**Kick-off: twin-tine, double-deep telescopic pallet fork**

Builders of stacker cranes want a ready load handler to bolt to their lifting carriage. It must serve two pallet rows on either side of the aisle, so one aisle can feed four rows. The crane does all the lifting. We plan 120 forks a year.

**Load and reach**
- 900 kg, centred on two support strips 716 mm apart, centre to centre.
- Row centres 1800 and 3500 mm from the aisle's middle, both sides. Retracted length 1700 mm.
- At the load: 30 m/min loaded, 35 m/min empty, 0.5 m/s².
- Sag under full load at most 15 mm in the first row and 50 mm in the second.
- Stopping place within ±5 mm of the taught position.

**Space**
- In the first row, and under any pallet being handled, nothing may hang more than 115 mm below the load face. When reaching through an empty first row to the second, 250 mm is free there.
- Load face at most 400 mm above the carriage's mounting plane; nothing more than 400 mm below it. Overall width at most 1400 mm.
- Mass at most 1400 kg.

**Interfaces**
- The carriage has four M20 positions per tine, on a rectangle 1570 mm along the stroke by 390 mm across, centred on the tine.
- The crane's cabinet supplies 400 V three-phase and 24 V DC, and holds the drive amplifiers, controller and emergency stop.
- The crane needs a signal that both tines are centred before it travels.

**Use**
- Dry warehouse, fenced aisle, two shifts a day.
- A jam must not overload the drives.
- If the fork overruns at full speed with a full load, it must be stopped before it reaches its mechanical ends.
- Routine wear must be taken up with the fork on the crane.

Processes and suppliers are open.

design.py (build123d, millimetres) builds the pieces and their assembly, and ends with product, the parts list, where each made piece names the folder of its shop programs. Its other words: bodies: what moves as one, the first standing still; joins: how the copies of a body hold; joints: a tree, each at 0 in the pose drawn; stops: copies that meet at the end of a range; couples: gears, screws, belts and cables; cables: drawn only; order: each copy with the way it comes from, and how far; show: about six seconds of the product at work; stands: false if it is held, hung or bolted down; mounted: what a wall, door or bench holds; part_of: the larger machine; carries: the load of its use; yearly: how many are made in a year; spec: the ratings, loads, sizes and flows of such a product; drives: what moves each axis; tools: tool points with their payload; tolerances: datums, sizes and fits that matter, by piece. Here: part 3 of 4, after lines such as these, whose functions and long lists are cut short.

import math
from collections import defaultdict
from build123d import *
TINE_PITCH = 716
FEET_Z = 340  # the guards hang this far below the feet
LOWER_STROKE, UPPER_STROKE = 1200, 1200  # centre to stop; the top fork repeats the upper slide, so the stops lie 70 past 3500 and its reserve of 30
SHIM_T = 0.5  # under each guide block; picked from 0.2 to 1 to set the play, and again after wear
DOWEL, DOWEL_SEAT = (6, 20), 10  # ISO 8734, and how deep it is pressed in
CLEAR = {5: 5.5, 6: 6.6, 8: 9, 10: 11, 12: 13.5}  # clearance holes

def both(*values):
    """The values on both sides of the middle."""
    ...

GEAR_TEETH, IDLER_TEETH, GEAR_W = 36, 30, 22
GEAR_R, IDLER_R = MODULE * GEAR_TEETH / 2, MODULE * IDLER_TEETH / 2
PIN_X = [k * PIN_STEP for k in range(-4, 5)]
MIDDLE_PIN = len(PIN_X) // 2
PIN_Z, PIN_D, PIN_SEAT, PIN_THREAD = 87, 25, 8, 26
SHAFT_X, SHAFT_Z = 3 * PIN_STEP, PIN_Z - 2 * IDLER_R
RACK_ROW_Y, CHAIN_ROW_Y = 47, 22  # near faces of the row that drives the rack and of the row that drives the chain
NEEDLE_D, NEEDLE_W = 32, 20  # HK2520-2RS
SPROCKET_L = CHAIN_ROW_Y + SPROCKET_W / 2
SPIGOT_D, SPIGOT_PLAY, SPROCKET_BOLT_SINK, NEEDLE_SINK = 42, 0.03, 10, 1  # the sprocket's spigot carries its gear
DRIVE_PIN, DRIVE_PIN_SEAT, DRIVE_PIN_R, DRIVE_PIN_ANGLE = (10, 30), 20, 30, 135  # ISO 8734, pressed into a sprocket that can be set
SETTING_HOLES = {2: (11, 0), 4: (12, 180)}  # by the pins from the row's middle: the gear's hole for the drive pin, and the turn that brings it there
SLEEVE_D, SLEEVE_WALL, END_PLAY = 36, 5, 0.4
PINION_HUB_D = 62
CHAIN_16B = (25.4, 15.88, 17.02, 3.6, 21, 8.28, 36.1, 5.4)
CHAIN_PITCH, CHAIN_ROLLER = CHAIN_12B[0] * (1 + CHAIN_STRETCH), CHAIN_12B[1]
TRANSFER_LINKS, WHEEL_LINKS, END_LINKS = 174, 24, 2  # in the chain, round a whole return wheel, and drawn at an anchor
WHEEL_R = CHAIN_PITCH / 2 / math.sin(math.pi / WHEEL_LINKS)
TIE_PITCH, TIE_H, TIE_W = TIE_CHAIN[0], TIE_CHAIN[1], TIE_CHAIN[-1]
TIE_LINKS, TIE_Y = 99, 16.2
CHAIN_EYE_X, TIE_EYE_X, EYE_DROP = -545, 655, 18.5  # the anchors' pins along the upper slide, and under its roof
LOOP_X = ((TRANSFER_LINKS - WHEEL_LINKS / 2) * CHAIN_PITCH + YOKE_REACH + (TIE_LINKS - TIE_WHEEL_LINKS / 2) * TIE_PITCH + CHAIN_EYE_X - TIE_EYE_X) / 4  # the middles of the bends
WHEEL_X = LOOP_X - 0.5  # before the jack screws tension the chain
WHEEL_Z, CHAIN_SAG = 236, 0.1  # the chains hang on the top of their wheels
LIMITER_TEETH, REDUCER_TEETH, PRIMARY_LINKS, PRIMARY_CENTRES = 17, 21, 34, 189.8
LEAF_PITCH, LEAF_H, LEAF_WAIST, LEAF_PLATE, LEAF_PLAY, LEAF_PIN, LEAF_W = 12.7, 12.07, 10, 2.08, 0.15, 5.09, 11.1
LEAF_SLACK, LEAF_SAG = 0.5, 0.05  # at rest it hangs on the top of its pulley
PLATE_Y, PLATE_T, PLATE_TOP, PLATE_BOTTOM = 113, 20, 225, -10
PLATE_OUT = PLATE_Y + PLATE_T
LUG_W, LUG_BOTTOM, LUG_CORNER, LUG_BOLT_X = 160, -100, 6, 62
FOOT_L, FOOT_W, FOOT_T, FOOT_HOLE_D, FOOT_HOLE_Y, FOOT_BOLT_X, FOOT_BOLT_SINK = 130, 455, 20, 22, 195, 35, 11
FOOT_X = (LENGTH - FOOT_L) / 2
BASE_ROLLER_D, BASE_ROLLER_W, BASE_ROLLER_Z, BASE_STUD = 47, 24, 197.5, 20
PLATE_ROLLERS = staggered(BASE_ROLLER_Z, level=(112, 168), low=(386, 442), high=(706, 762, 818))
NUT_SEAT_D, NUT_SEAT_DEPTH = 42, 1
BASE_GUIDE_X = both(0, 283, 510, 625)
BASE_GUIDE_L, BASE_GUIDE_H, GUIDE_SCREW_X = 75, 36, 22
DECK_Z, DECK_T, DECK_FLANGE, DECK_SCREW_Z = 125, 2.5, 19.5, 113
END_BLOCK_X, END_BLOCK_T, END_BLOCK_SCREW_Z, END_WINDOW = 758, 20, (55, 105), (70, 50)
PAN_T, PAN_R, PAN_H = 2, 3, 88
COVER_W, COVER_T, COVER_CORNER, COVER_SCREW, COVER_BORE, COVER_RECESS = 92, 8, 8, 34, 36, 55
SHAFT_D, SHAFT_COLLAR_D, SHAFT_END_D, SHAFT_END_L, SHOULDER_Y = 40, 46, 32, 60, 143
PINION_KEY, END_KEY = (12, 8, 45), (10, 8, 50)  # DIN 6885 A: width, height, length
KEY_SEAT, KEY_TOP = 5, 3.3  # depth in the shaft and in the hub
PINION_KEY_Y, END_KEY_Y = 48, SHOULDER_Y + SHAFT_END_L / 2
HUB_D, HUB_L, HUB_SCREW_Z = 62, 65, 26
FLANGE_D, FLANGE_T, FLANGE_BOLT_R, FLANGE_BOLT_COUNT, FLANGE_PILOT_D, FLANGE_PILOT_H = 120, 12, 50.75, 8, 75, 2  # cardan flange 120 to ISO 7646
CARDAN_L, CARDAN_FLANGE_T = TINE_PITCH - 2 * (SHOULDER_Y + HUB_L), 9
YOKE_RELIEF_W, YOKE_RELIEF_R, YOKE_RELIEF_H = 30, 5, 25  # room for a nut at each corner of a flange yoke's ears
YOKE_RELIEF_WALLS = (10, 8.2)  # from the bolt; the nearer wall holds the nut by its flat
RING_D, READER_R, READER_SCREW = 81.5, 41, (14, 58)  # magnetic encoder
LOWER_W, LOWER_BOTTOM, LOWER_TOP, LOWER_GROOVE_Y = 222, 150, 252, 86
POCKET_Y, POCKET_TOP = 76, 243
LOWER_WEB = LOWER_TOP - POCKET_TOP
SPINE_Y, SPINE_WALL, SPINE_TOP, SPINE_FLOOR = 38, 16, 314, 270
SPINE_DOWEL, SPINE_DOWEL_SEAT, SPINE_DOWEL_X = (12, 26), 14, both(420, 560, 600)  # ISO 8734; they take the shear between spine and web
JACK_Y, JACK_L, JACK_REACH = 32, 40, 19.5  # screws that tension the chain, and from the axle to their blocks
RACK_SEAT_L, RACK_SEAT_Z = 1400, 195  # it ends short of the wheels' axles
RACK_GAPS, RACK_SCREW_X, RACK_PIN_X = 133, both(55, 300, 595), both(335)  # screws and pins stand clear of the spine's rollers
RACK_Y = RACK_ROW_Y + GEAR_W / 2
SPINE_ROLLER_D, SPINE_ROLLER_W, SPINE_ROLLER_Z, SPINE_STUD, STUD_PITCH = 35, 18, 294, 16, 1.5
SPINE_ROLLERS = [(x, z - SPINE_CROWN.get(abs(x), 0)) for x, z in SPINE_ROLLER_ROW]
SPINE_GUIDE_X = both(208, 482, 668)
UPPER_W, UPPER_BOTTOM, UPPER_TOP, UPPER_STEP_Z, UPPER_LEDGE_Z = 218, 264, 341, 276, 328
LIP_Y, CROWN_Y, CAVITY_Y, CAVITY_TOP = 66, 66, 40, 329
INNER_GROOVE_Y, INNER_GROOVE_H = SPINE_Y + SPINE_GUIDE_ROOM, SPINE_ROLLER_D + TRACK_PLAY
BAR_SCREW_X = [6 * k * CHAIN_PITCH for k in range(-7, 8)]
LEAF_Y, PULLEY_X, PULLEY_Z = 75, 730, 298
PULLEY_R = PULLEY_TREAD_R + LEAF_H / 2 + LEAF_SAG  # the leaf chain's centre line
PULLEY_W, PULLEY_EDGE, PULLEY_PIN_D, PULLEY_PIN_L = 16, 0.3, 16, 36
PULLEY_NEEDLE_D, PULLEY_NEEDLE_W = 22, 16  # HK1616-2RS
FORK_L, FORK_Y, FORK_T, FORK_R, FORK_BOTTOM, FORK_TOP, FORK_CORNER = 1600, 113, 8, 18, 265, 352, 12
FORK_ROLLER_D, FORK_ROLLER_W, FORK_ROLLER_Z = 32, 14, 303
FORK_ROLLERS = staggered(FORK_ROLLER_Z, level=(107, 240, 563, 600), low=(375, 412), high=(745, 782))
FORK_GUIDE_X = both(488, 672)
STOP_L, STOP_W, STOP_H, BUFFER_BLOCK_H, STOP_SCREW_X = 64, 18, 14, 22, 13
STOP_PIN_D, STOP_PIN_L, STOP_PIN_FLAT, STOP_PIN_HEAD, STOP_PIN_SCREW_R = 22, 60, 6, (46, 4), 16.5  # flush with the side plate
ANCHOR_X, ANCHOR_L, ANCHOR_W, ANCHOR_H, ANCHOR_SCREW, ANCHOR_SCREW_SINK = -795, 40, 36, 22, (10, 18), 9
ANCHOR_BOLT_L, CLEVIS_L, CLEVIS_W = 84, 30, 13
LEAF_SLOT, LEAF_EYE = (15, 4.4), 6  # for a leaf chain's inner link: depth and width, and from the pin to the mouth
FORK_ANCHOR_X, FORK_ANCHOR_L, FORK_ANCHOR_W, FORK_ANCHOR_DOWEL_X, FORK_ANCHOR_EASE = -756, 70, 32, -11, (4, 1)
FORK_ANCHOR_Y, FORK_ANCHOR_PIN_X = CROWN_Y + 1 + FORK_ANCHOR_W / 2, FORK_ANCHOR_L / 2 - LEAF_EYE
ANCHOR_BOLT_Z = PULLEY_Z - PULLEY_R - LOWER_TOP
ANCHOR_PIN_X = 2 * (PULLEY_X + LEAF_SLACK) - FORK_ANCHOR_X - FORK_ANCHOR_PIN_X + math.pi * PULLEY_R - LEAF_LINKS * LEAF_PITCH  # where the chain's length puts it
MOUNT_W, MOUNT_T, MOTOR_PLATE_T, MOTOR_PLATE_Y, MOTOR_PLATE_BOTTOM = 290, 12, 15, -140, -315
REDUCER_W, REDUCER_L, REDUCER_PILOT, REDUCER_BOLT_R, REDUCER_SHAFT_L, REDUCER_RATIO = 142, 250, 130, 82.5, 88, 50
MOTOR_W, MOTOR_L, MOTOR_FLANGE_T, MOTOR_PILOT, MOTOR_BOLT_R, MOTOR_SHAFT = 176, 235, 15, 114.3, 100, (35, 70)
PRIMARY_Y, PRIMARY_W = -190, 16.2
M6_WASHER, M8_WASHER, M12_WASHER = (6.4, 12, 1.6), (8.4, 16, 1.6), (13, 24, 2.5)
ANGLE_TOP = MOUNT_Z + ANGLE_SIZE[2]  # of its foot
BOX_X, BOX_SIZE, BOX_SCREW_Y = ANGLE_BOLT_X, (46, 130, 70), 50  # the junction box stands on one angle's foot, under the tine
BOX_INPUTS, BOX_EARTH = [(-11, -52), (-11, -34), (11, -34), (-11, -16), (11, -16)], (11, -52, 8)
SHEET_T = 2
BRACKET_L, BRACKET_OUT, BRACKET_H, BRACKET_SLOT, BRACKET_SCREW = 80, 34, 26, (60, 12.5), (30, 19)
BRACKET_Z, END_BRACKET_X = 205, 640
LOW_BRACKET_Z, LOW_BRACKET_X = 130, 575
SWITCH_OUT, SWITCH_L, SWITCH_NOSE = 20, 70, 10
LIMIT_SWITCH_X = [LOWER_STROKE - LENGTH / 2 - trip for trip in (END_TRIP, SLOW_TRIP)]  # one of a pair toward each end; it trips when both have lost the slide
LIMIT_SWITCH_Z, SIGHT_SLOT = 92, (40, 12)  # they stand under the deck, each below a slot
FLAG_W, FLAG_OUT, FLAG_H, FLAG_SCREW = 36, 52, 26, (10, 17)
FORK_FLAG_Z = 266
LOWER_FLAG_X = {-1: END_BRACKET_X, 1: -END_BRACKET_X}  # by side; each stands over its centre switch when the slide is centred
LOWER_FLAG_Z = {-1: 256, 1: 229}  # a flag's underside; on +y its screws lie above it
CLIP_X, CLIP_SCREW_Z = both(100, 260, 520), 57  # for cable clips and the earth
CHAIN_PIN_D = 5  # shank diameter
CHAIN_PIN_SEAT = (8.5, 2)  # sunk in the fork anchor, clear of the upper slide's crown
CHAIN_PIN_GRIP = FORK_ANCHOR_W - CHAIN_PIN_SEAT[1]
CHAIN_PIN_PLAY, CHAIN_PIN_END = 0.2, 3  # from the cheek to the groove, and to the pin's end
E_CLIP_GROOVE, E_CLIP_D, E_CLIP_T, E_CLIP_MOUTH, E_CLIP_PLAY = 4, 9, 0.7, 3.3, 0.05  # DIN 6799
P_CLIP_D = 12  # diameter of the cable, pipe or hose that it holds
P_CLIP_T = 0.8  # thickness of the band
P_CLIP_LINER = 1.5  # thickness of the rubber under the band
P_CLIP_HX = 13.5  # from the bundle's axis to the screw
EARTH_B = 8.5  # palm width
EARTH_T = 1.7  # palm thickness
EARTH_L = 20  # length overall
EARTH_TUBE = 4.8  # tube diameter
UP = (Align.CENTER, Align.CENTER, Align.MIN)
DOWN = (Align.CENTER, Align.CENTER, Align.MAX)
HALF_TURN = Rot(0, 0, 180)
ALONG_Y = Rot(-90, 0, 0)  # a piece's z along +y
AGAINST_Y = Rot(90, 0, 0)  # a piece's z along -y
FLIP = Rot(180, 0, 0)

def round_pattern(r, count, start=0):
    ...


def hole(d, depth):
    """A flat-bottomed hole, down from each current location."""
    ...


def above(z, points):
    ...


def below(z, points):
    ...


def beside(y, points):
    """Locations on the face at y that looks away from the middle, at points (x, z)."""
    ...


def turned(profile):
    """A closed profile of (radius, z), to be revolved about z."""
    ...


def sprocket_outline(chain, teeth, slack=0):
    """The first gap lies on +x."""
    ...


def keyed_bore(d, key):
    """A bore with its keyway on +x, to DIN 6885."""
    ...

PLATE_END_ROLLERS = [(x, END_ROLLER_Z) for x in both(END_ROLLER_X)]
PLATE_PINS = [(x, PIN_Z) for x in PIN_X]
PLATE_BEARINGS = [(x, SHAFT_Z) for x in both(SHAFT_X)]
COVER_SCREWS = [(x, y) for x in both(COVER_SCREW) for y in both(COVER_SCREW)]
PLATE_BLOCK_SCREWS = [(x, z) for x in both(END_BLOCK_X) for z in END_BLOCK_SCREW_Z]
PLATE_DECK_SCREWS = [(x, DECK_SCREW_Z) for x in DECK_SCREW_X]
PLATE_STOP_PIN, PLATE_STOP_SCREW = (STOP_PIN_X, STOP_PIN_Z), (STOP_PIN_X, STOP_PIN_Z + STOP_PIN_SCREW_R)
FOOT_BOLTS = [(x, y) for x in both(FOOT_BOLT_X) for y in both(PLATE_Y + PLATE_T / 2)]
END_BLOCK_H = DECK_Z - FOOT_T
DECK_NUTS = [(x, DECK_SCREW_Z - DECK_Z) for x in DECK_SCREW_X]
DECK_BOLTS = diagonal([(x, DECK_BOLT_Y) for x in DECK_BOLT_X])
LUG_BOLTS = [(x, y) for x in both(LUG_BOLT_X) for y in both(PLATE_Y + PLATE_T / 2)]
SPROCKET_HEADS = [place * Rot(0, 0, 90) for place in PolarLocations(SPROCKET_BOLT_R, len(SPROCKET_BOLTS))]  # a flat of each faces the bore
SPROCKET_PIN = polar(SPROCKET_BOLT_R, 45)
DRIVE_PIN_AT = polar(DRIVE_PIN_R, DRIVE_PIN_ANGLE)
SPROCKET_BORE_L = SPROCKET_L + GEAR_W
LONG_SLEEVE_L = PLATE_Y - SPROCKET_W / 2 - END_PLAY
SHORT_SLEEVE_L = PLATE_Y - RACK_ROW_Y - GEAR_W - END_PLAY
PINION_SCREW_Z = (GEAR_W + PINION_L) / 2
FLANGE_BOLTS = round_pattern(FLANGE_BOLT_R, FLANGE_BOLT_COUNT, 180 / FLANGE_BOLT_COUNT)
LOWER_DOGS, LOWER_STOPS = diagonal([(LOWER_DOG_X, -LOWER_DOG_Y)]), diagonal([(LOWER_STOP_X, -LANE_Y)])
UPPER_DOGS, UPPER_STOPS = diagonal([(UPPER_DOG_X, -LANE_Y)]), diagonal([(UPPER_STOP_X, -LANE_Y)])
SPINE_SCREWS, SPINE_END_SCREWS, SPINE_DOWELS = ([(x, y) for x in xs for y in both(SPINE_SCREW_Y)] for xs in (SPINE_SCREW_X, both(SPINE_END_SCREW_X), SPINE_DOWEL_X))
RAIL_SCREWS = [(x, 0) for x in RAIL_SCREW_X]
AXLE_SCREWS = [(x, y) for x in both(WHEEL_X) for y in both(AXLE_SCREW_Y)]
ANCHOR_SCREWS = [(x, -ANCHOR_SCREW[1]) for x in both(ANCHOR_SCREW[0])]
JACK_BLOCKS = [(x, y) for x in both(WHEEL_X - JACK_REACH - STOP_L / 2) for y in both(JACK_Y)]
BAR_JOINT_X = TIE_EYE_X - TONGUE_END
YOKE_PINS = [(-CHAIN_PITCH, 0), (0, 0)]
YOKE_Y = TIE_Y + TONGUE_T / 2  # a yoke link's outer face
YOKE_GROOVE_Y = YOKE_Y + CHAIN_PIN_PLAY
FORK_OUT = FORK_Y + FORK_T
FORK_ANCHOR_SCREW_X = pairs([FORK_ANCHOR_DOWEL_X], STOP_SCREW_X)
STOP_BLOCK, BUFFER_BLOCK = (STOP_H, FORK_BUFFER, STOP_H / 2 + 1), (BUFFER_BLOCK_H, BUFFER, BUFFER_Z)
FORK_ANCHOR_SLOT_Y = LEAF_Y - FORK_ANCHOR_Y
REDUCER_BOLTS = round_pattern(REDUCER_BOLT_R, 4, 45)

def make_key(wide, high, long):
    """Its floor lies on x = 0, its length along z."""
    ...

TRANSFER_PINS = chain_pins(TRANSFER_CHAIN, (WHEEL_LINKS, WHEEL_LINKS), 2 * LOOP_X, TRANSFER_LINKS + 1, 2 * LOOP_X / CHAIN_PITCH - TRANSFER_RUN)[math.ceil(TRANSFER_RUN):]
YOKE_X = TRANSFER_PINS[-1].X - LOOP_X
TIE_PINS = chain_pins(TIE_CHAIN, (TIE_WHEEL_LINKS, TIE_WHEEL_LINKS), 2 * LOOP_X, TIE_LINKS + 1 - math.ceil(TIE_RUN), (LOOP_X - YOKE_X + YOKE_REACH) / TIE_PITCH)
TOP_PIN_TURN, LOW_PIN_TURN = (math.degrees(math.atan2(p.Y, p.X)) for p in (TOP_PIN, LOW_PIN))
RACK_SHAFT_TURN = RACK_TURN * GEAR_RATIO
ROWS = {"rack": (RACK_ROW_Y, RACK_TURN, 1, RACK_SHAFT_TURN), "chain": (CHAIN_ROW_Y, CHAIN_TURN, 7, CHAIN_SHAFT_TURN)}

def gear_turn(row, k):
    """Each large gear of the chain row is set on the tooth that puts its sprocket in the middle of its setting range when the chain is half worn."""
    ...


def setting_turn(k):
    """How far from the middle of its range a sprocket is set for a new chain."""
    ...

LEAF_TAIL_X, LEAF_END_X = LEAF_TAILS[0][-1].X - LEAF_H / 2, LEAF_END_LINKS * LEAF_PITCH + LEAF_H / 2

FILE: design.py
def make_cardan_shaft():
    """Two flange yokes, two crosses and a splined middle; it runs straight, so it is one piece"""
    end, joint, ear_r, ear_in, ear_out = CARDAN_L / 2, CARDAN_L / 2 - 54, 23, 33, 56
    with BuildPart() as shaft:
        Cylinder(32, 2 * (joint - 34))
        with Locations((0, 0, -8)):
            Cylinder(40, joint - 30, align=UP)  # the sliding sleeve and its seal
            Cylinder(50, 14, align=UP)
        for half in (Location(), FLIP):
            with Locations(half * Pos(0, 0, end)):
                Cylinder(FLANGE_D / 2, CARDAN_FLANGE_T, align=DOWN)
                hole(FLANGE_PILOT_D, FLANGE_PILOT_H + 0.5)
                Cone(FLANGE_PILOT_D / 2, FLANGE_PILOT_D / 2 + 0.5, 0.5, align=DOWN, mode=Mode.SUBTRACT)
            with Locations(*[half * Pos(x, y, end) for x, y in FLANGE_BOLTS]):
                hole(10.2, CARDAN_FLANGE_T)
            with Locations(half * Pos(0, 0, joint - 32)):
                Cylinder(50, 20, align=DOWN)
                Box(2 * ear_r, 2 * ear_out, 14, align=DOWN)
            for plane, reach in ((Plane.YZ, end - CARDAN_FLANGE_T - joint), (Plane.XZ, -32)):
                for offset in (ear_in, -ear_out):
                    with BuildSketch(Plane(half * Pos(0, 0, joint) * plane.offset(offset).location)):
                        Circle(ear_r)
                        with Locations((0, reach / 2)):
                            Rectangle(2 * ear_r, abs(reach))
                    extrude(amount=ear_out - ear_in)
                with Locations(half * Pos(0, 0, joint) * plane.location):
                    Cylinder(15, 2 * ear_out + 3)  # the cross and its bearing caps
            with BuildSketch(Plane(half * Pos(0, 0, end - CARDAN_FLANGE_T))):
                with GridLocations(*[2 * (bolt - wall) + YOKE_RELIEF_W for bolt, wall in zip(FLANGE_BOLTS[0], YOKE_RELIEF_WALLS)], 2, 2):
                    RectangleRounded(YOKE_RELIEF_W, YOKE_RELIEF_W, YOKE_RELIEF_R)
            extrude(amount=-YOKE_RELIEF_H, mode=Mode.SUBTRACT)
    return shaft.part


LIMITER_PLANE = -PRIMARY_Y - SHOULDER_Y  # from the limiter's back to the middle of its sprocket
LIMITER_BUSH_D, LIMITER_D = 64, 110


def make_torque_limiter():
    """Hub, two linings with the sprocket between them, pressure plate, disc springs and ring nut; drawn as it grips, in one piece"""
    back, front, r = LIMITER_PLANE - PRIMARY_W / 2, LIMITER_PLANE + PRIMARY_W / 2, LIMITER_D / 2
    section = turned([(0, 0), (HUB_D / 2, 0), (HUB_D / 2, back - 16), (r, back - 16), (r, back - 4), (r - 1, back - 4), (r - 1, back), (LIMITER_BUSH_D / 2, back),
                      (LIMITER_BUSH_D / 2, front), (r - 1, front), (r - 1, front + 4), (r, front + 4), (r, front + 9), (r - 4, front + 9), (r - 4, front + 12),
                      (40, front + 17), (40, front + 29), (30, front + 29), (30, front + 33), (0, front + 33)])
    bore = keyed_bore(SHAFT_END_D, END_KEY)
    teeth = Pos(0, 0, back) * Rot(0, 0, TOP_PIN_TURN + RACK_SHAFT_TURN - 90) * sprocket_outline(CHAIN_16B, LIMITER_TEETH)
    with BuildPart() as limiter:
        revolve(section, Axis.Z)
        extrude(teeth, amount=PRIMARY_W, dir=(0, 0, 1))
        extrude(bore, amount=front + 33, dir=(0, 0, 1), mode=Mode.SUBTRACT)
        with above(front + 29, round_pattern(35, 6)):
            hole(6, 5)
        with Locations(Pos(HUB_D / 2, 0, 14) * Rot(0, 90, 0)):
            hole(8, HUB_D / 2)
    return limiter.part


REDUCER_HUB_D, REDUCER_HUB_L, REDUCER_HUB_SCREW_Z = 70, 36, 27


def make_reducer_sprocket():
    outline, bore = sprocket_outline(CHAIN_16B, REDUCER_TEETH), keyed_bore(SHAFT_D, PINION_KEY)
    with BuildPart() as sprocket:
        extrude(outline, amount=PRIMARY_W / 2, both=True)
        Cylinder(REDUCER_HUB_D / 2, REDUCER_HUB_L, align=UP)
        extrude(bore, amount=REDUCER_HUB_L, both=True, mode=Mode.SUBTRACT)
        with Locations(Pos(REDUCER_HUB_D / 2, 0, REDUCER_HUB_SCREW_Z) * Rot(0, 90, 0)):
            hole(8, REDUCER_HUB_D / 2)
    return sprocket.part


# Reducer and motor: their mounting faces lie on z = 0, their shafts point to +z
MOTOR_BOLTS = round_pattern(MOTOR_BOLT_R, 4, 45)
CARRIER_D, CARRIER_Z, SUN_D = 110, (-150, -25), 56
REDUCER_KEY_Z = MOTOR_PLATE_Y - PRIMARY_Y + 12


def make_reducer_housing():
    with BuildPart() as housing:
        with BuildSketch():
            RectangleRounded(REDUCER_W, REDUCER_W, 12)
        extrude(amount=-40)
        Cylinder(REDUCER_W / 2 - 1, REDUCER_L, align=DOWN)
        Cylinder(REDUCER_PILOT / 2 - 0.02, 12, align=UP)
        with BuildSketch(Plane.XY.offset(-REDUCER_L)):
            RectangleRounded(MOTOR_W, MOTOR_W, 14)
        extrude(amount=30)
        Hole(SHAFT_D / 2 + 0.05)
        with Locations((0, 0, CARRIER_Z[1] + 0.1)):
            hole(CARRIER_D + 0.1, CARRIER_Z[1] - CARRIER_Z[0] + 0.2)
        with Locations((0, 0, CARRIER_Z[0])):
            hole(SUN_D + 0.1, REDUCER_L + CARRIER_Z[0] - 8)
        with below(-REDUCER_L, [(0, 0)]):
            hole(MOTOR_PILOT, 5)
            hole(MOTOR_SHAFT[0] + 11, 8)
        with above(0, REDUCER_BOLTS):
            hole(12, 22)
        with below(-REDUCER_L, MOTOR_BOLTS):
            hole(12, 22)
    return housing.part


def make_reducer_output():
    """Planet carrier and output shaft."""
    with BuildPart() as output:
        with Locations((0, 0, CARRIER_Z[0])):
            Cylinder(CARRIER_D / 2, CARRIER_Z[1] - CARRIER_Z[0], align=UP)
            Cylinder(SHAFT_D / 2 - 0.01, REDUCER_SHAFT_L - CARRIER_Z[0], align=UP)
        with BuildSketch(Plane.YZ.offset(SHAFT_D / 2 - KEY_SEAT)):
            with Locations((0, REDUCER_KEY_Z)):
                SlotOverall(PINION_KEY[2], PINION_KEY[0], rotation=90)
        extrude(amount=PINION_KEY[1], mode=Mode.SUBTRACT)
    return output.part


def make_reducer_input():
    """Sun shaft, with a keyed bore for the motor's shaft."""
    bore = Pos(0, 0, -REDUCER_L) * keyed_bore(MOTOR_SHAFT[0], END_KEY)
    with BuildPart() as sun:
        with Locations((0, 0, CARRIER_Z[0] - 0.2)):
            Cylinder(SUN_D / 2, REDUCER_L + CARRIER_Z[0] - 8.4, align=DOWN)
        extrude(bore, amount=MOTOR_SHAFT[1] + 0.2, dir=(0, 0, 1), mode=Mode.SUBTRACT)
    return sun.part


ROTOR_D, ROTOR_Z = 96, (-150, -25)
MOTOR_SOCKETS = [(28, -125), (20, -205)]  # diameter and z: power with brake, encoder
MOTOR_SOCKET_Y = MOTOR_W / 2 + 16


def make_servo_stator():
    """Housing with windings, brake and encoder."""
    with BuildPart() as stator:
        with BuildSketch():
            RectangleRounded(MOTOR_W, MOTOR_W, 14)
        extrude(amount=-MOTOR_FLANGE_T)
        with BuildSketch() as frame:
            Rectangle(MOTOR_W - 4, MOTOR_W - 4)
            chamfer(frame.vertices(), 46)
        extrude(amount=-(MOTOR_L - 55))
        Cylinder(65, MOTOR_L, align=DOWN)
        Cylinder(MOTOR_PILOT / 2 - 0.02, 3, align=UP)
        for d, z in MOTOR_SOCKETS:  # angled sockets, their mouths to either side
            with Locations((0, 40, z)):
                Box(44, MOTOR_SOCKET_Y + d / 2 - 40, d + 6, align=(Align.CENTER, Align.MIN, Align.CENTER))
        with Locations((0, 0, 3)):
            hole(MOTOR_SHAFT[0] + 0.1, 3 - ROTOR_Z[1])
        with Locations((0, 0, ROTOR_Z[1] + 0.1)):
            hole(ROTOR_D + 0.2, ROTOR_Z[1] - ROTOR_Z[0] + 0.2)
        with above(0, MOTOR_BOLTS):
            hole(CLEAR[12], MOTOR_FLANGE_T)
    return stator.part


def make_servo_rotor():
    key = Pos(MOTOR_SHAFT[0] / 2 - KEY_SEAT, 0, MOTOR_SHAFT[1] - 5 - END_KEY[2] / 2) * make_key(*END_KEY)
    with BuildPart() as rotor:
        add(key)
        with Locations((0, 0, ROTOR_Z[0])):
            Cylinder(ROTOR_D / 2, ROTOR_Z[1] - ROTOR_Z[0], align=UP)
            Cylinder(MOTOR_SHAFT[0] / 2, MOTOR_SHAFT[1] - ROTOR_Z[0], align=UP)
    return rotor.part


BOX_SOCKETS = [(28, 45, 52), (20, 45, 20), (28, -5, 52), (20, -5, 20)]  # diameter, y, z: the motor's two, then the crane's two


def make_junction_box():
    """M12 inputs and the earth stud on top, M23 sockets on one side."""
    with BuildPart() as box:
        with BuildSketch():
            RectangleRounded(*BOX_SIZE[:2], 4)
        extrude(amount=BOX_SIZE[2])
        with above(BOX_SIZE[2], BOX_INPUTS):
            Cylinder(7.5, 12, align=UP)
        with above(BOX_SIZE[2], [BOX_EARTH[:2]]):
            Cylinder(3, BOX_EARTH[2], align=UP)
        for d, y, z in BOX_SOCKETS:
            with Locations(Pos(BOX_SIZE[0] / 2, y, z) * Rot(0, 90, 0)):
                Cylinder(d / 2, 22, align=UP)
        with below(0, [(0, y) for y in both(BOX_SCREW_Y)]):
            hole(6, 16)
    return box.part


def make_encoder_ring():
    with BuildPart() as ring:
        Cylinder(RING_D / 2, 10, align=UP)
        Cylinder(28, 18, align=UP)
        Hole(SHAFT_D / 2)
        with Locations(Pos(28, 0, 14) * Rot(0, 90, 0)):
            hole(4, 28)
    return ring.part


def make_encoder_reader():
    with BuildPart() as reader:
        with Locations((0, READER_R, 0)):
            Box(35, 25, 10, align=(Align.CENTER, Align.MIN, Align.MIN))
        with above(10, [(x, READER_SCREW[1]) for x in both(READER_SCREW[0])]):
            hole(3.4, 10)
            hole(5.8, 3.2)
    return reader.part


def make_switch():
    """Its sensing face lies on z = 0."""
    with BuildPart() as switch:
        Cylinder(6, SWITCH_L, align=DOWN)
        Cylinder(4, SWITCH_L + 6, align=DOWN)
    return switch.part


def make_anchor_bolt():
    """The clevis for the leaf chain stands on z = 0."""
    with BuildPart() as bolt:
        Cylinder(4, ANCHOR_BOLT_L, align=DOWN)
        Box(12, CLEVIS_W, CLEVIS_L, align=UP)
        with Locations((0, 0, CLEVIS_L)):
            Box(12, LEAF_SLOT[1], LEAF_SLOT[0], align=DOWN, mode=Mode.SUBTRACT)
        with beside(CLEVIS_W / 2, [(0, CLEVIS_L - LEAF_EYE)]):
            hole(CHAIN_PIN_D + 0.1, CLEVIS_W)
    return bolt.part


# ---------------------------------------------------------------- Places, joints and order of assembly
# All screws, roller studs and buffers go in with medium thread locker. Rollers' collars and nuts bear on bare steel.

X, Y, Z = Vector(1, 0, 0), Vector(0, 1, 0), Vector(0, 0, 1)
TINES = {"near": Pos(0, -TINE_PITCH / 2, FEET_Z), "far": Pos(0, TINE_PITCH / 2, FEET_Z)}
CORNERS = (Location(), HALF_TURN)
places, bodies = defaultdict(list), defaultdict(list, frame=[])
joins, joints, couples, stops, cables, drives, order = [], [], [], [], [], [], []
wheels, pinions, returns, racks, anchors, chains, ties = {}, {}, {}, {}, {}, {}, {}


def spot(frame, *point):
    return [round(v, 3) for v in (frame * Pos(*point)).position]


def heading(frame, way):
    return [round(v, 4) + 0.0 for v in (frame * Pos(way)).position - frame.position]


def copy_of(piece, body, place):
    places[piece].append(place)
    bodies[body].append(f"{piece}-{len(places[piece])}")
    return bodies[body][-1]


def bring(steps, names, way=None, travel=0):
    steps.append({"put": names, **({"from": list(way), "travel": travel} if steps else {})})


def fit(steps, piece, body, where, travel=40, way=None):
    """Adds copies of a piece to a body and to the steps; each comes in along its own z, unless a way is given."""
    names, by_way = [], defaultdict(list)
    for place in where if isinstance(where, list) else [where]:
        names.append(copy_of(piece, body, place))
        by_way[tuple(heading(place, Z) if way is None else way)].append(names[-1])
    for direction, batch in by_way.items():
        bring(steps, batch, direction, travel)
    return names if isinstance(where, list) else names[0]


def fit_group(steps, name, its_steps, way, travel):
    steps.append({"group": name, "steps": its_steps})
    steps.append({"put": ["@" + name], **({"from": list(way), "travel": travel} if len(steps) > 1 else {})})


def hinge(name, on_body, frame, **more):
    joints.append({"name": name, "type": "hinge", "on": on_body, "moves": name, "at": spot(frame, 0, 0, 0), "axis": [0, 1, 0], **more})


def slide_joint(name, on_body, frame, z, stroke, ends):
    joints.append({"name": name, "type": "slide", "on": on_body, "moves": name, "at": spot(frame, 0, 0, z), "axis": [1, 0, 0], "range": [0, 2 * stroke]})
    stops.extend({"joint": name, "at": at, "between": list(pair)} for at, pair in zip((0, 2 * stroke), ends))


def couple(follower, driver, ratio=None, **how):
    """follower and driver: a joint and the copy on it."""
    couples.append({"follows": follower[0], "drive": driver[0], "between": [follower[1], driver[1]], **({"ratio": ratio} if ratio else {}), **how})


def cable(d, finish, *through):
    cables.append({"d": d, "finish": finish, "through": [[body, spot(frame, *point), heading(frame, way)] for body, frame, point, way in through]})


def fit_guides(steps, piece, shim, body, walls, screw):
    seats = [wall * Pos(0, 0, SHIM_T) for wall in walls]
    fit(steps, shim, body, walls)
    fit(steps, piece, body, seats)
    fit(steps, screw, body, [seat * Pos(x, 0, 0) for seat in seats for x in both(GUIDE_SCREW_X)])


BLOCKS = {"Stop block": (STOP_BLOCK, "Countersunk screw M6x25", "Fork buffer"), "Buffer block": (BUFFER_BLOCK, "Countersunk screw M6x30", "Buffer")}


def fit_stop(steps, piece, body, slide, place, buffered=False, seat=DOWEL_SEAT, screw=None):
    """Dowels and screws a block to a slide. Gives the copy that is struck: its buffer, if it has one."""
    (high, _, buffer_z), usual_screw, buffer = BLOCKS[piece]
    joins.append([fit(steps, "Dowel 6x20", body, place * Pos(0, 0, -seat)), slide, "press"])
    block = fit(steps, piece, body, place)
    fit(steps, screw or usual_screw, body, [place * Pos(x, 0, high) for x in both(STOP_SCREW_X)])
    return fit(steps, buffer, body, place * Pos(STOP_L / 2, 0, buffer_z) * Rot(0, 90, 0), 12) if buffered else block


def fit_chain_end(steps, body, eye, piece, grip, head_z):
    """Pins a leaf chain into the clevis at eye, whose x runs along the chain and whose z points to the pin's head."""
    fit(steps, "Leaf chain end", body, eye, 20, heading(eye, X))
    fit(steps, piece, body, eye * Pos(0, 0, head_z))
    fit(steps, "E-clip", body, eye * Pos(0, 0, head_z - grip - CHAIN_PIN_PLAY - E_CLIP_T - E_CLIP_PLAY / 2), 12, heading(eye, -X))


def fit_angle(steps, piece, body, where, screw):
    for place in where:
        fit(steps, piece, body, place, way=heading(place, Y))
    fit(steps, "Button screw M5x10", body, [place * Pos(x, SHEET_T, -screw[1]) * ALONG_Y for place in where for x in both(screw[0])])


def fit_switch(steps, bracket):
    own, seat = [], bracket * Pos(0, SWITCH_OUT, 0)
    fit_angle(steps, "Switch bracket", "frame", [bracket], BRACKET_SCREW)
    switch = fit(own, "Photoelectric switch", "frame", seat * Pos(0, 0, SWITCH_NOSE))
    fit(own, "Switch nut", "frame", seat, 80)
    fit_group(steps, switch.lower(), own, Z, 80)
    fit(steps, "Switch nut", "frame", seat * Pos(0, 0, -SHEET_T) * FLIP, 80)


def radial(frame, r, z):
    """The place of a set screw that points along -x."""
    return frame * Pos(r, 0, z) * Rot(0, 90, 0)


def shaft_frame(tine, row):
    return TINES[tine] * Pos(PIN_X[ROWS[row][2]], 0, SHAFT_Z) * ALONG_Y * Rot(0, 0, ROWS[row][3])


DRIVEN_ROW = {"near": "rack", "far": "chain"}  # the row whose drive hangs under that tine
INWARD = {"near": Location(), "far": FLIP}  # turns a shaft's +z toward the other tine
EARTH_X = {"near": CLIP_X[1], "far": CLIP_X[-1]}  # the hole beside the junction box
CLIPS = {"near": [CLIP_X[0], *CLIP_X[2:-1]], "far": CLIP_X[1:-1]}  # on the cables' way from the switches to the box
CLIP_LANES = [(0, -2.5), (0, 2.5), (3.5, 0), (0, -2.5)]  # the four cables' places in a clip; the last comes from the box's other side and shares none
SWITCH_INPUTS = [*BOX_INPUTS[1:4], BOX_INPUTS[3]]  # their places on the box, with x along each cable's way
# Each tine's two centre switches look up at the flags of its top fork and its lower slide. They stand low, so that a pallet lies beyond their reach
CENTRE_SWITCHES = {tine: (turn * HALF_TURN * Pos(0, PLATE_OUT, LOW_BRACKET_Z), turn * Pos(LOWER_FLAG_X[1], PLATE_OUT, LOW_BRACKET_Z)) for tine, turn in zip(TINES, CORNERS)}
LIMIT_SWITCHES = {tine: [Pos(end * x, -PLATE_Y, LIMIT_SWITCH_Z) for x in LIMIT_SWITCH_X] for tine, end in zip(TINES, (1, -1))}


def side_wall(plate):
    steps = []
    fit(steps, "Side plate", "frame", plate)
    fit(steps, "Base roller", "frame", [plate * Pos(x, z, 0) * FLIP for x, z in PLATE_ROLLERS])
    fit(steps, "End roller", "frame", [plate * Pos(x, z, 0) * FLIP for x, z in PLATE_END_ROLLERS])
    fit(steps, "Roller nut", "frame", [plate * Pos(x, z, PLATE_T - NUT_SEAT_DEPTH) for x, z in PLATE_ROLLERS + PLATE_END_ROLLERS])
    fit_guides(steps, "Base guide", "Base shim", "frame", [plate * Pos(x, BASE_ROLLER_Z, 0) * FLIP for x in BASE_GUIDE_X], "Shoulder screw M6")
    return steps


def sprocket_unit(steps, body, place, k):
    """Four bolts clamp each sprocket to its gear. With the nuts eased, all but the middle one can be set to the chain's pitch as it wears. Gives the gear and the sprocket."""
    seat = place * Rot(0, 0, setting_turn(k)) * Pos(0, 0, -SPROCKET_L)
    sprocket = fit(steps, "Transfer sprocket", body, seat)
    cups = [end * Pos(0, 0, -NEEDLE_SINK - NEEDLE_W) for end in (seat * FLIP, seat * Pos(0, 0, SPROCKET_BORE_L))]
    joins.extend([cup, sprocket, "press"] for cup in fit(steps, "Needle bearing", body, cups))
    if k == MIDDLE_PIN:
        gear = fit(steps, "Sprocket gear", body, place)
        pin = fit(steps, "Clocking pin", body, place * Pos(*SPROCKET_PIN, GEAR_W))
        joins.extend([pin, other, "press"] for other in (gear, sprocket))
    else:
        _, turn = SETTING_HOLES[abs(k - MIDDLE_PIN)]
        pin = fit(steps, "Drive pin", body, seat * Pos(*DRIVE_PIN_AT, SPROCKET_L - DRIVE_PIN_SEAT))
        joins.append([pin, sprocket, "press"])
        gear = fit(steps, "Sprocket gear", body, place * Rot(0, 0, turn))
    fit(steps, "Hexagon bolt M8x50", body, [place * head * Pos(0, 0, GEAR_W - SPROCKET_BOLT_SINK) for head in SPROCKET_HEADS], 70)
    faces = [place * head * Pos(0, 0, -SPROCKET_L) * FLIP for head in SPROCKET_HEADS]
    fit(steps, "Washer M8", body, faces)
    fit(steps, "Nut M8", body, [face * Pos(0, 0, M8_WASHER[2]) for face in faces])
    return gear, sprocket


def gear_row(steps, tine, row):
    for k, x in sorted(enumerate(PIN_X), key=lambda pin: -(pin[0] % 2)):  # idlers first, since the sprockets overlap them
        body, own = f"{tine} {row} gear {k + 1}", []
        place = TINES[tine] * Pos(x, ROWS[row][0], PIN_Z) * ALONG_Y * Rot(0, 0, gear_turn(row, k))
        if row == "chain" and k % 2 == 0:
            gear, sprocket = sprocket_unit(own, body, place, k)
            wheels[tine, "sprocket", k] = (body, sprocket)
        else:
            gear = fit(own, "Idler" if k % 2 else "Large gear", body, place)
            joins.append([fit(own, "Needle bearing", body, place * Pos(0, 0, (GEAR_W - NEEDLE_W) / 2)), gear, "press"])
        wheels[tine, row, k] = (body, gear)
        hinge(body, "frame", place)
        fit_group(steps, body, own, -Y, 260)

def cross_shaft(steps, tine, row):
    """An input shaft with its pinion and bearings; the drive shafts also carry the position encoder."""
    body, frame, own = f"{row} shaft", shaft_frame(tine, row), []
    driving = DRIVEN_ROW[tine] == row
    shaft = fit(own, "Drive shaft", body, frame) if driving else fit(own, "Stub shaft", body, frame * INWARD[tine])
    fit(own, "Key 12x8x45", body, frame * Pos(SHAFT_D / 2 - KEY_SEAT, 0, PINION_KEY_Y), 20, heading(frame, X))
    place = frame * (Pos(0, 0, RACK_ROW_Y + GEAR_W) * FLIP if row == "rack" else Pos(0, 0, CHAIN_ROW_Y))
    pinions[tine, row] = (body, fit(own, "Pinion", body, place, 220, Y))
    fit(own, "Set screw M8x8", body, radial(place, PINION_HUB_D / 2, PINION_SCREW_Z))
    if driving:
        ring = frame * Pos(0, 0, 1 - PLATE_Y)
        fit(own, "Encoder ring", body, ring, 140, -Y)
        fit(own, "Set screw M4x8", body, radial(ring, 28, 14))
    for end in (frame, frame * FLIP):
        seat = end * Pos(0, 0, PLATE_Y)
        rings = [copy_of("Bearing inner ring", body, seat), copy_of("Bearing outer ring", "frame", seat)]
        bring(own, rings, heading(seat, Z), 120)
        joins.append([rings[0], shaft, "press"])
    fit_group(steps, f"{tine} {row} shaft", own, -Y, 380)


def base(tine):
    frame, steps = TINES[tine], []
    near, far = (frame * turn * Pos(0, -PLATE_Y, 0) * AGAINST_Y for turn in CORNERS)
    on_pins = [frame * Pos(x, 0, PIN_Z) * ALONG_Y for x in PIN_X]
    fit_group(steps, f"{tine} far wall", side_wall(far), Y, 0)
    fit(steps, "Gear pin", "frame", on_pins, 60, -Y)
    fit(steps, "End block", "frame", [frame * Pos(x - END_BLOCK_T / 2, 0, FOOT_T + END_BLOCK_H / 2) * Plane.YZ.location for x in both(END_BLOCK_X)], 60, -Y)
    fit(steps, "Button screw M10x35", "frame", [far * Pos(x, z, PLATE_T) for x, z in PLATE_PINS + PLATE_BLOCK_SCREWS], 50)
    fit(steps, "Short sleeve", "frame", [pin * Pos(0, 0, PLATE_Y - SHORT_SLEEVE_L) for pin in on_pins], 260, -Y)
    gear_row(steps, tine, "rack")
    fit(steps, "Thrust washer", "frame", [pin * Pos(0, 0, CHAIN_ROW_Y + GEAR_W + END_PLAY / 2) for pin in on_pins], 200, -Y)
    for row in ROWS:
        cross_shaft(steps, tine, row)
    gear_row(steps, tine, "chain")
    fit(steps, "Idler collar", "frame", [pin * Pos(0, 0, LONG_SLEEVE_L - PLATE_Y + END_PLAY) for pin in on_pins[1::2]], 170, -Y)
    fit(steps, "Long sleeve", "frame", [pin * Pos(0, 0, -PLATE_Y) for pin in on_pins], 140, -Y)
    own, top = [], frame * Pos(0, 0, DECK_Z)
    deck = fit(own, "Deck", "frame", top)
    nuts = fit(own, "Clinch nut", "frame", [top * turn * Pos(x, DECK_T - PLATE_Y, z) * ALONG_Y for turn in CORNERS for x, z in DECK_NUTS], 20)
    joins.extend([nut, deck, "press"] for nut in nuts)
    fit(own, "Button screw M10x16", "frame", [top * Pos(x, y, 0) for x, y in DECK_BOLTS])
    fit(own, "Nut M10", "frame", [top * Pos(x, y, -DECK_T) * FLIP for x, y in DECK_BOLTS])
    steps += [{"group": f"{tine} deck", "steps": own}, {"put": [f"@{tine} deck"], "path": [[0, 0, 42], [0, -30, 0], [0, 0, 120]]}]
    wall, reader = side_wall(near), near * Pos(PIN_X[ROWS[DRIVEN_ROW[tine]][2]], SHAFT_Z, 0) * Rot(0, 180, 0)
    fit(wall, "Encoder reader", "frame", reader)
    fit(wall, "Cap screw M3x12", "frame", [reader * Pos(x, READER_SCREW[1], 6.8) for x in both(READER_SCREW[0])])
    lug, *clips = [near * Pos(x, CLIP_SCREW_Z, 0) * Rot(0, 180, 0) for x in [EARTH_X[tine], *CLIPS[tine]]]
    for clip in clips:
        bring(wall, [copy_of(part, "frame", clip * Rot(0, 0, 90) * Pos(-P_CLIP_HX, 0, 0)) for part in ("Clip band", "Clip liner")], Y, 40)
    fit(wall, "Earth lug", "frame", lug * Rot(0, 0, -90))  # on a spot left bare of paint
    fit(wall, "Button screw M5x10", "frame", [clip * Pos(0, 0, 2 * P_CLIP_T + 0.2) for clip in clips] + [lug * Pos(0, 0, EARTH_T)])
    for bracket in LIMIT_SWITCHES[tine]:
        fit_switch(wall, frame * bracket)
    fit_group(steps, f"{tine} near wall", wall, -Y, 160)
    fit(steps, "Button screw M10x35", "frame", [near * Pos(x, z, PLATE_T) for x, z in PLATE_PINS + PLATE_BLOCK_SCREWS], 50)
    fit(steps, "Button screw M5x25", "frame", [plate * Pos(x, z, PLATE_T) for plate in (near, far) for x, z in PLATE_DECK_SCREWS])
    covers = [plate * Pos(x, z, PLATE_T) for plate in (near, far) for x, z in PLATE_BEARINGS]
    fit(steps, "Bearing cover", "frame", covers, 110)
    fit(steps, "Countersunk screw M8x20", "frame", [cover * Pos(x, y, COVER_T) for cover in covers for x, y in COVER_SCREWS])
    feet = [frame * Pos(x, 0, 0) for x in both(FOOT_X)]
    fit(steps, "Foot", "frame", feet, 60, -Z)
    fit(steps, "Cap screw M10x25", "frame", [foot * Pos(x, y, FOOT_BOLT_SINK) * FLIP for foot in feet for x, y in FOOT_BOLTS])
    pan = frame * Pos(-PIN_X[ROWS[DRIVEN_ROW[tine]][2]], 0, LUG_BOTTOM - PAN_T) * FLIP
    fit(steps, "Pinion pan", "frame", pan, 110)
    fit(steps, "Button screw M10x16", "frame", [pan * Pos(x, y, 0) for x, y in LUG_BOLTS])
    for row in ROWS:
        end = shaft_frame(tine, row) * INWARD[tine]
        fit(steps, "Key 10x8x50", f"{row} shaft", end * Pos(SHAFT_END_D / 2 - KEY_SEAT, 0, END_KEY_Y), 20, heading(end, X))
    return steps, near, far


LEAF_LOW_Z, LEAF_HIGH_Z = PULLEY_Z - PULLEY_R, PULLEY_Z + PULLEY_R


def lower_anchor(steps, body, corner):
    block = corner * Pos(ANCHOR_X, -LEAF_Y, LOWER_TOP)
    line, eye, own = block * Pos(0, 0, ANCHOR_BOLT_Z) * Rot(0, 90, 0), corner * Pos(ANCHOR_PIN_X, -LEAF_Y, LEAF_LOW_Z) * ALONG_Y, []
    fit(own, "Anchor bolt", body, line * Pos(0, 0, ANCHOR_PIN_X - ANCHOR_X + LEAF_EYE - CLEVIS_L))
    fit_chain_end(own, body, eye, "Clevis pin", CLEVIS_W, CLEVIS_W / 2)
    fit(own, "Nut M8", body, line * Pos(0, 0, ANCHOR_L / 2) * Rot(0, 0, 30), 80, heading(line, -Z))
    fit(own, "Anchor block", body, block, 80, heading(line, -Z))
    fit(own, "Nut M8", body, line * FLIP * Pos(0, 0, ANCHOR_L / 2) * Rot(0, 0, 30))
    fit_group(steps, f"anchor {len(places['Anchor block'])}", own, Z, 40)
    fit(steps, "Cap screw M8x25", body, [block * Pos(x, y, ANCHOR_H - ANCHOR_SCREW_SINK) for x, y in ANCHOR_SCREWS])


def fork_anchor(steps, body, fork, corner):
    block, own = corner * Pos(FORK_ANCHOR_X, -FORK_ANCHOR_Y, FORK_TOP - FORK_T) * FLIP, []
    anchor = fit(own, "Fork anchor", body, block)
    eye = corner * Pos(FORK_ANCHOR_X + FORK_ANCHOR_PIN_X, -LEAF_Y, LEAF_HIGH_Z) * ALONG_Y
    fit_chain_end(own, body, eye, "Chain pin", CHAIN_PIN_GRIP, FORK_ANCHOR_W / 2 + FORK_ANCHOR_SLOT_Y - CHAIN_PIN_SEAT[1])
    name = f"fork anchor {len(places['Fork anchor'])}"
    steps += [{"group": name, "steps": own}, {"put": ["@" + name], "path": [heading(corner, 10 * Y), list(-100 * Z)]}]  # past the rollers
    joins.append([fit(steps, "Dowel 6x20", body, block * Pos(FORK_ANCHOR_DOWEL_X, 0, -FORK_T)), fork, "press"])
    fit(steps, "Countersunk screw M6x20", body, [block * Pos(x, 0, STOP_H) for x in FORK_ANCHOR_SCREW_X])
    return anchor


# One flag runs along each side of a tine, so each switch trips at one place only: the top fork's outside, the lower slide's inside.
OUTER_SIDE = dict(zip(TINES, CORNERS))
LOWER_FLAGS = {"near": Pos(LOWER_FLAG_X[1], LOWER_W / 2, LOWER_FLAG_Z[1]) * Rot(0, 180, 0), "far": Pos(LOWER_FLAG_X[-1], -LOWER_W / 2, LOWER_FLAG_Z[-1] + SHEET_T) * HALF_TURN}


def keel_and_spine(steps, body, lower):
    """The keel's screws lie under the spine, and the rib's over the web."""
    fit(steps, "Chain keel", body, lower * Pos(0, 0, POCKET_TOP) * FLIP, 100)
    fit(steps, "Countersunk screw M5x20", body, [lower * Pos(x, y, LOWER_TOP) for x, y in RAIL_SCREWS])
    own = []
    spine = fit(own, "Spine", body, lower)
    fit(own, "Chain rib", body, lower * Pos(0, 0, SPINE_FLOOR), 50)
    fit(own, "Countersunk screw M5x30", body, [lower * Pos(x, y, LOWER_TOP) * FLIP for x, y in RAIL_SCREWS])
    dowels = fit(own, "Spine dowel", body, [lower * Pos(x, y, LOWER_TOP + SPINE_DOWEL_SEAT) * FLIP for x, y in SPINE_DOWELS])
    joins.extend([dowel, spine, "press"] for dowel in dowels)
    fit_group(steps, spine.lower(), own, Z, 40)
    for screw, points in (("Cap screw M10x20", SPINE_SCREWS), ("Countersunk screw M10x20", SPINE_END_SCREWS)):
        fit(steps, screw, body, [lower * Pos(x, y, POCKET_TOP) * FLIP for x, y in points], 120)


def lay_chain(steps, piece, body, place, eye=None):
    """eye: the copy through which its end pin is riveted."""
    chain = copy_of(piece, body, place)
    steps.append({"put": [chain], "in_place": "wound"})
    if eye:
        joins.append([chain, eye, "linked"])
    return chain


def transfer_chain(steps, tine, body, lower):
    """The links on the wheels and in the lower run, closed by the yoke links and their clips."""
    line = lower * Pos(0, 0, WHEEL_Z - CHAIN_SAG) * AGAINST_Y
    sides = [line * Pos(YOKE_X, -WHEEL_R, 0) * HALF_TURN * side for side in (Location(), FLIP)]
    chains[tine], ties[tine] = lay_chain(steps, "Transfer chain", body, line * Pos(-LOOP_X, 0, 0)), []
    for side, tie_y in zip(sides, (TIE_Y, -TIE_Y)):
        yoke = fit(steps, "Yoke link", body, side * Pos(0, 0, YOKE_Y) * FLIP, 15, heading(side, Z))
        fit(steps, "E-clip", body, [side * Pos(x, y, YOKE_GROOVE_Y + E_CLIP_PLAY / 2) * Rot(0, 0, 90) for x, y in YOKE_PINS], 12, heading(side, -Y))
        ties[tine].append(lay_chain(steps, "Tie chain", body, line * Pos(LOOP_X, 0, tie_y) * HALF_TURN, yoke))


def transfer_anchors(steps, tine, body, upper, lower_body, lower):
    """Both ends of the transfer chain on the upper slide."""
    roof, eye_z, top_z = upper * Pos(0, 0, CAVITY_TOP) * FLIP, CAVITY_TOP - EYE_DROP, WHEEL_Z - CHAIN_SAG + WHEEL_R
    bar, channel = fit(steps, "Anchor bar", body, roof, 80), fit(steps, "Tie anchor", body, roof * Pos(BAR_JOINT_X, 0, 0), 80)
    anchors[tine, 0], anchors[tine, 1] = (body, channel), (body, bar)
    fit(steps, "Countersunk screw M6x20", body, [upper * Pos(x, 0, UPPER_TOP) for x in BAR_SCREW_X])
    lay_chain(steps, "Transfer chain end", body, upper * Pos(CHAIN_EYE_X, 0, eye_z) * AGAINST_Y, bar)
    cable(CHAIN_ROLLER, "dark grey steel", (body, upper, (CHAIN_EYE_X + END_LINKS * CHAIN_PITCH + CHAIN_ROLLER / 2, 0, eye_z), X),
          (lower_body, lower, (TRANSFER_PINS[0].X - LOOP_X - CHAIN_ROLLER / 2, 0, top_z), X))
    for y in both(TIE_Y):
        lay_chain(steps, "Tie chain end", body, upper * Pos(TIE_EYE_X, y, eye_z) * AGAINST_Y, channel)
        cable(TIE_W, "dark grey steel", (lower_body, lower, (LOOP_X - TIE_PINS[-1].X + TIE_H / 2, y, top_z), X), (body, upper, (TIE_EYE_X - END_LINKS * TIE_PITCH - TIE_H / 2, y, eye_z), X))


def slides(steps, tine, plates):
    lower_body, upper_body, fork_body = f"{tine} lower slide", f"{tine} upper slide", f"{tine} top fork"
    lower = TINES[tine] * Pos(-LOWER_STROKE, 0, 0)
    upper = lower * Pos(-UPPER_STROKE, 0, 0)
    fork = upper * Pos(-UPPER_STROKE, 0, 0)

    own = []
    lower_slide = fit(own, "Lower slide", lower_body, lower)
    keel_and_spine(own, lower_body, lower)
    for end, x in enumerate(both(WHEEL_X)):
        body, place, wheel = f"{tine} return wheel {end + 1}", lower * Pos(x, 0, WHEEL_Z) * ALONG_Y, []
        returns[tine, end] = (body, fit(wheel, "Return wheel", body, place))
        joins.append([fit(wheel, "Needle bearing", body, place * Pos(0, 0, -NEEDLE_W / 2)), returns[tine, end][1], "press"])
        fit(wheel, "Wheel axle", lower_body, place * Rot(0, 0, -90), 100)
        fit_group(own, body, wheel, -Z, 180)
        hinge(body, lower_body, place)
    fit(own, "Button screw M8x25", lower_body, [lower * Pos(x, y, LOWER_TOP) for x, y in AXLE_SCREWS])
    for x, y in JACK_BLOCKS:
        fit_stop(own, "Stop block", lower_body, lower_slide, lower * Pos(x, y, POCKET_TOP) * CORNERS[x > 0] * FLIP, seat=LOWER_WEB, screw="Countersunk screw M6x20")
    fit(own, "Set screw M8x40", lower_body, [radial(lower * turn * Pos(0, y, 0), WHEEL_X - JACK_REACH + JACK_L, WHEEL_Z) for turn in CORNERS for y in both(JACK_Y)], 50)
    seat = fit(own, "Rack seat", lower_body, lower * Pos(0, RACK_Y, POCKET_TOP) * FLIP, 100)
    racks[tine] = (lower_body, fit(own, "Gear rack", lower_body, lower * Pos(0, RACK_Y, RACK_SEAT_Z) * FLIP, 60))
    fit(own, "Countersunk screw M10x70", lower_body, [lower * Pos(x, RACK_Y, LOWER_TOP) for x in RACK_SCREW_X], 90)
    pins = fit(own, "Rack pin", lower_body, [lower * Pos(x, RACK_Y, LOWER_TOP) for x in RACK_PIN_X], 90)
    joins.extend([pin, other, "press"] for pin in pins for other in (lower_slide, seat, racks[tine][1]))
    walls = [lower * turn * Pos(0, -SPINE_Y, 0) * AGAINST_Y for turn in CORNERS]
    fit(own, "Spine roller", lower_body, [wall * Pos(x, z, 0) for wall in walls for x, z in SPINE_ROLLERS])
    fit_guides(own, "Spine guide", "Slide shim", lower_body, [wall * Pos(x, SPINE_ROLLER_Z, 0) for wall in walls for x in SPINE_GUIDE_X], "Shoulder screw M4")
    lower_dogs = [fit_stop(own, "Buffer block", lower_body, lower_slide, lower * turn * Pos(*LOWER_DOGS[0], LOWER_BOTTOM) * HALF_TURN * FLIP, True) for turn in CORNERS]
    lower_stops = [fit_stop(own, "Buffer block", lower_body, lower_slide, lower * turn * Pos(*LOWER_STOPS[0], LOWER_TOP), True) for turn in CORNERS]
    lower_anchor(own, lower_body, lower)
    fit_angle(own, "Flag", lower_body, [lower * LOWER_FLAGS[tine]], FLAG_SCREW)
    fit_group(steps, lower_body, own, -X, 1750)  # the rack turns its row as it is fed in
    heads = [plate * Pos(*PLATE_STOP_PIN, PLATE_T) for plate in plates]
    stop_pins = fit(steps, "Stop pin", "frame", heads, 70)
    fit(steps, "Countersunk screw M5x12", "frame", [head * Pos(0, STOP_PIN_SCREW_R, 0) for head in heads])
    slide_joint(lower_body, "frame", TINES[tine], BASE_ROLLER_Z, LOWER_STROKE, zip(lower_dogs, stop_pins))

    own, pulleys = [], []
    upper_slide = fit(own, "Upper slide", upper_body, upper)
    transfer_anchors(own, tine, upper_body, upper, lower_body, lower)
    for end, turn in enumerate(CORNERS):
        body, place, pulley = f"{tine} pulley {end + 1}", upper * turn * Pos(PULLEY_X, -LEAF_Y, PULLEY_Z) * AGAINST_Y, []
        sheave = fit(pulley, "Chain pulley", body, place * Pos(0, 0, -PULLEY_W / 2))
        joins.append([fit(pulley, "Pulley bearing", body, place * Pos(0, 0, -PULLEY_NEEDLE_W / 2)), sheave, "press"])
        fit_group(own, body, pulley, Z, 90)
        joins.append([fit(own, "Pulley pin", upper_body, place * Pos(0, 0, INNER_GROOVE_Y + 1 - LEAF_Y), 60), upper_slide, "press"])
        pulleys.append(((body, sheave), copy_of("Leaf chain", upper_body, place * Pos(LEAF_SLACK, -LEAF_SAG, 0))))
        own.append({"put": [pulleys[-1][1]], "in_place": "wound"})
        hinge(body, upper_body, place)
    upper_stops = [fit_stop(own, "Stop block", upper_body, upper_slide, upper * turn * Pos(*UPPER_STOPS[0], UPPER_LEDGE_Z) * HALF_TURN, True) for turn in CORNERS]
    dog = Pos(*UPPER_DOGS[0], UPPER_STEP_Z) * FLIP
    upper_dogs = [fit_stop(own, "Buffer block", upper_body, upper_slide, upper * dog)]
    fit_group(steps, upper_body, own, X, 4100)
    transfer_chain(steps, tine, lower_body, lower)
    upper_dogs.append(fit_stop(steps, "Buffer block", upper_body, upper_slide, upper * HALF_TURN * dog))
    lower_anchor(steps, lower_body, lower * HALF_TURN)
    slide_joint(upper_body, lower_body, lower, SPINE_ROLLER_Z, UPPER_STROKE, zip(upper_dogs, lower_stops))

    own = []
    top_fork = fit(own, "Top fork", fork_body, fork * OUTER_SIDE[tine])
    walls = [fork * turn * Pos(0, -FORK_Y, FORK_ROLLER_Z) * ALONG_Y for turn in CORNERS]
    rollers = [fork * turn * Pos(x, -FORK_Y, z) * ALONG_Y for turn in CORNERS for x, z in FORK_ROLLERS]
    fit(own, "Fork roller", fork_body, rollers)
    fit(own, "Countersunk screw M10x20", fork_body, [roller * Pos(0, 0, -FORK_T) * FLIP for roller in rollers])
    fit_guides(own, "Slide guide", "Slide shim", fork_body, [wall * Pos(x, 0, 0) for wall in walls for x in FORK_GUIDE_X], "Shoulder screw M4")
    fork_dogs = [fork_anchor(own, fork_body, top_fork, fork * HALF_TURN)]
    joins.append([fit(own, "Pad", fork_body, fork * Pos(0, 0, FORK_TOP)), top_fork, "glue"])
    fit_angle(own, "Flag", fork_body, [fork * OUTER_SIDE[tine] * Pos(0, -FORK_OUT, FORK_FLAG_Z) * FLIP], FLAG_SCREW)
    fit_group(steps, fork_body, own, X, 5200)
    fork_dogs.append(fork_anchor(steps, fork_body, top_fork, fork))
    slide_joint(fork_body, upper_body, upper, FORK_ROLLER_Z, UPPER_STROKE, zip(fork_dogs, upper_stops[::-1]))

    for turn in CORNERS:
        for body, frame, pin_x, z in ((lower_body, lower, ANCHOR_PIN_X, LEAF_LOW_Z), (fork_body, fork, FORK_ANCHOR_X + FORK_ANCHOR_PIN_X, LEAF_HIGH_Z)):
            cable(LEAF_W, "dark grey steel", (body, frame * turn, (pin_x + LEAF_END_X, -LEAF_Y, z), X), (upper_body, upper * turn, (PULLEY_X + LEAF_SLACK + LEAF_TAIL_X, -LEAF_Y, z), X))
    couples.append({"follows": fork_body, "drive": upper_body, "ratio": 1, "cable": True})
    for (pulley, chain), anchor in zip(pulleys, fork_dogs[::-1]):
        couple(pulley, (fork_body, anchor), belt=chain)


BOX_TOP = ANGLE_TOP + BOX_SIZE[2] + 12
# These brackets go out empty, for the interlock switches of the crane's builder: x, side and z. None stands over a centre switch, which could take it for a flag
OPEN_BRACKETS = {"near": [], "far": [(-END_BRACKET_X, -1, BRACKET_Z), (-LOW_BRACKET_X, -1, LOW_BRACKET_Z)]}


def switches(steps, tine):
    """The outer brackets and the two centre switches, and the cables from all four switches to the junction box."""
    frame, box_x = TINES[tine], PIN_X[ROWS[DRIVEN_ROW[tine]][2]] + BOX_X
    fork_switch, slide_switch = CENTRE_SWITCHES[tine]
    for bracket in (fork_switch, slide_switch):
        fit_switch(steps, frame * bracket)
    fit_angle(steps, "Switch bracket", "frame", [frame * Pos(x, side * PLATE_OUT, z) * CORNERS[side < 0] for x, side, z in OPEN_BRACKETS[tine]], BRACKET_SCREW)
    lane_y = P_CLIP_T + P_CLIP_LINER + P_CLIP_D / 2 - PLATE_Y
    for bracket, (inward, up), (input_x, input_y) in zip((fork_switch, *LIMIT_SWITCHES[tine], slide_switch), CLIP_LANES, SWITCH_INPUTS):
        x, y, z = (bracket * Pos(0, SWITCH_OUT, SWITCH_NOSE - SWITCH_L - 6)).position
        way, lane_z = math.copysign(1, box_x - x) * X, CLIP_SCREW_Z - P_CLIP_HX + up
        clips = [u for u in CLIPS[tine][::round(way.X)] if (u - x) * (box_x - u) > 0]
        route = [((x, y, z), -Z)]
        if abs(y) > PLATE_OUT:  # in under the side plate, and up to the clips, or to the box if it is near
            rise_y = lane_y if clips else input_y
            across = math.copysign(1, rise_y - y)
            route += [((x, y, -5), -Z), ((x, y + 23 * across, -28), across * Y), ((x, rise_y - 23 * across, -28), across * Y),
                      ((x, rise_y, -5), Z), ((x, rise_y, lane_z - 20), Z), ((x + 20 * way.X, rise_y, lane_z), way)]
        else:
            route += [((x + 20 * way.X, y, z - 20), way)]
        route += [((u, lane_y + inward, lane_z), way) for u in clips]
        route += [((box_x - 60 * way.X, input_y, lane_z), way), ((box_x + way.X * input_x, input_y, BOX_TOP), -Z)]
        cable(4, "grey plastic", *[("frame", frame, point, direction) for point, direction in route])
    cable(4, "#8db600 plastic", ("frame", frame, (EARTH_X[tine], EARTH_TUBE / 2 - PLATE_Y, CLIP_SCREW_Z + EARTH_B / 2 - EARTH_L), -Z),
          ("frame", frame, (box_x + BOX_EARTH[0], BOX_EARTH[1], ANGLE_TOP + BOX_SIZE[2] + BOX_EARTH[2]), -Z))

def cardan(steps, row):
    """Its two hubs are bolted on at the bench, and then hold it on the near tine's shaft."""
    body, own = f"{row} shaft", []
    fit(own, "Cardan shaft", body, shaft_frame("near", row) * Pos(0, 0, TINE_PITCH / 2))
    for tine in TINES:
        hub = shaft_frame(tine, row) * INWARD[tine] * Pos(0, 0, SHOULDER_Y)
        fit(own, "Cardan hub", body, hub, 20, heading(hub, -Z))
        fit(own, "Cap screw M10x35", body, [hub * Pos(x, y, HUB_L - FLANGE_T) * FLIP for x, y in FLANGE_BOLTS])
        for x, y in FLANGE_BOLTS:
            nut = copy_of("Nut M10", body, hub * Pos(x, y, HUB_L + CARDAN_FLANGE_T))
            own.append({"put": [nut], "path": [heading(hub, 15 * Z), heading(hub, Vector(x, y))]})
    fit_group(steps, f"{row} cardan", own, Y, 80)


def shaft_turn(stroke):
    """The rack shaft's angle with the lower slides this far from the centre."""
    return math.degrees((LOWER_STROKE + stroke) / IDLER_R)
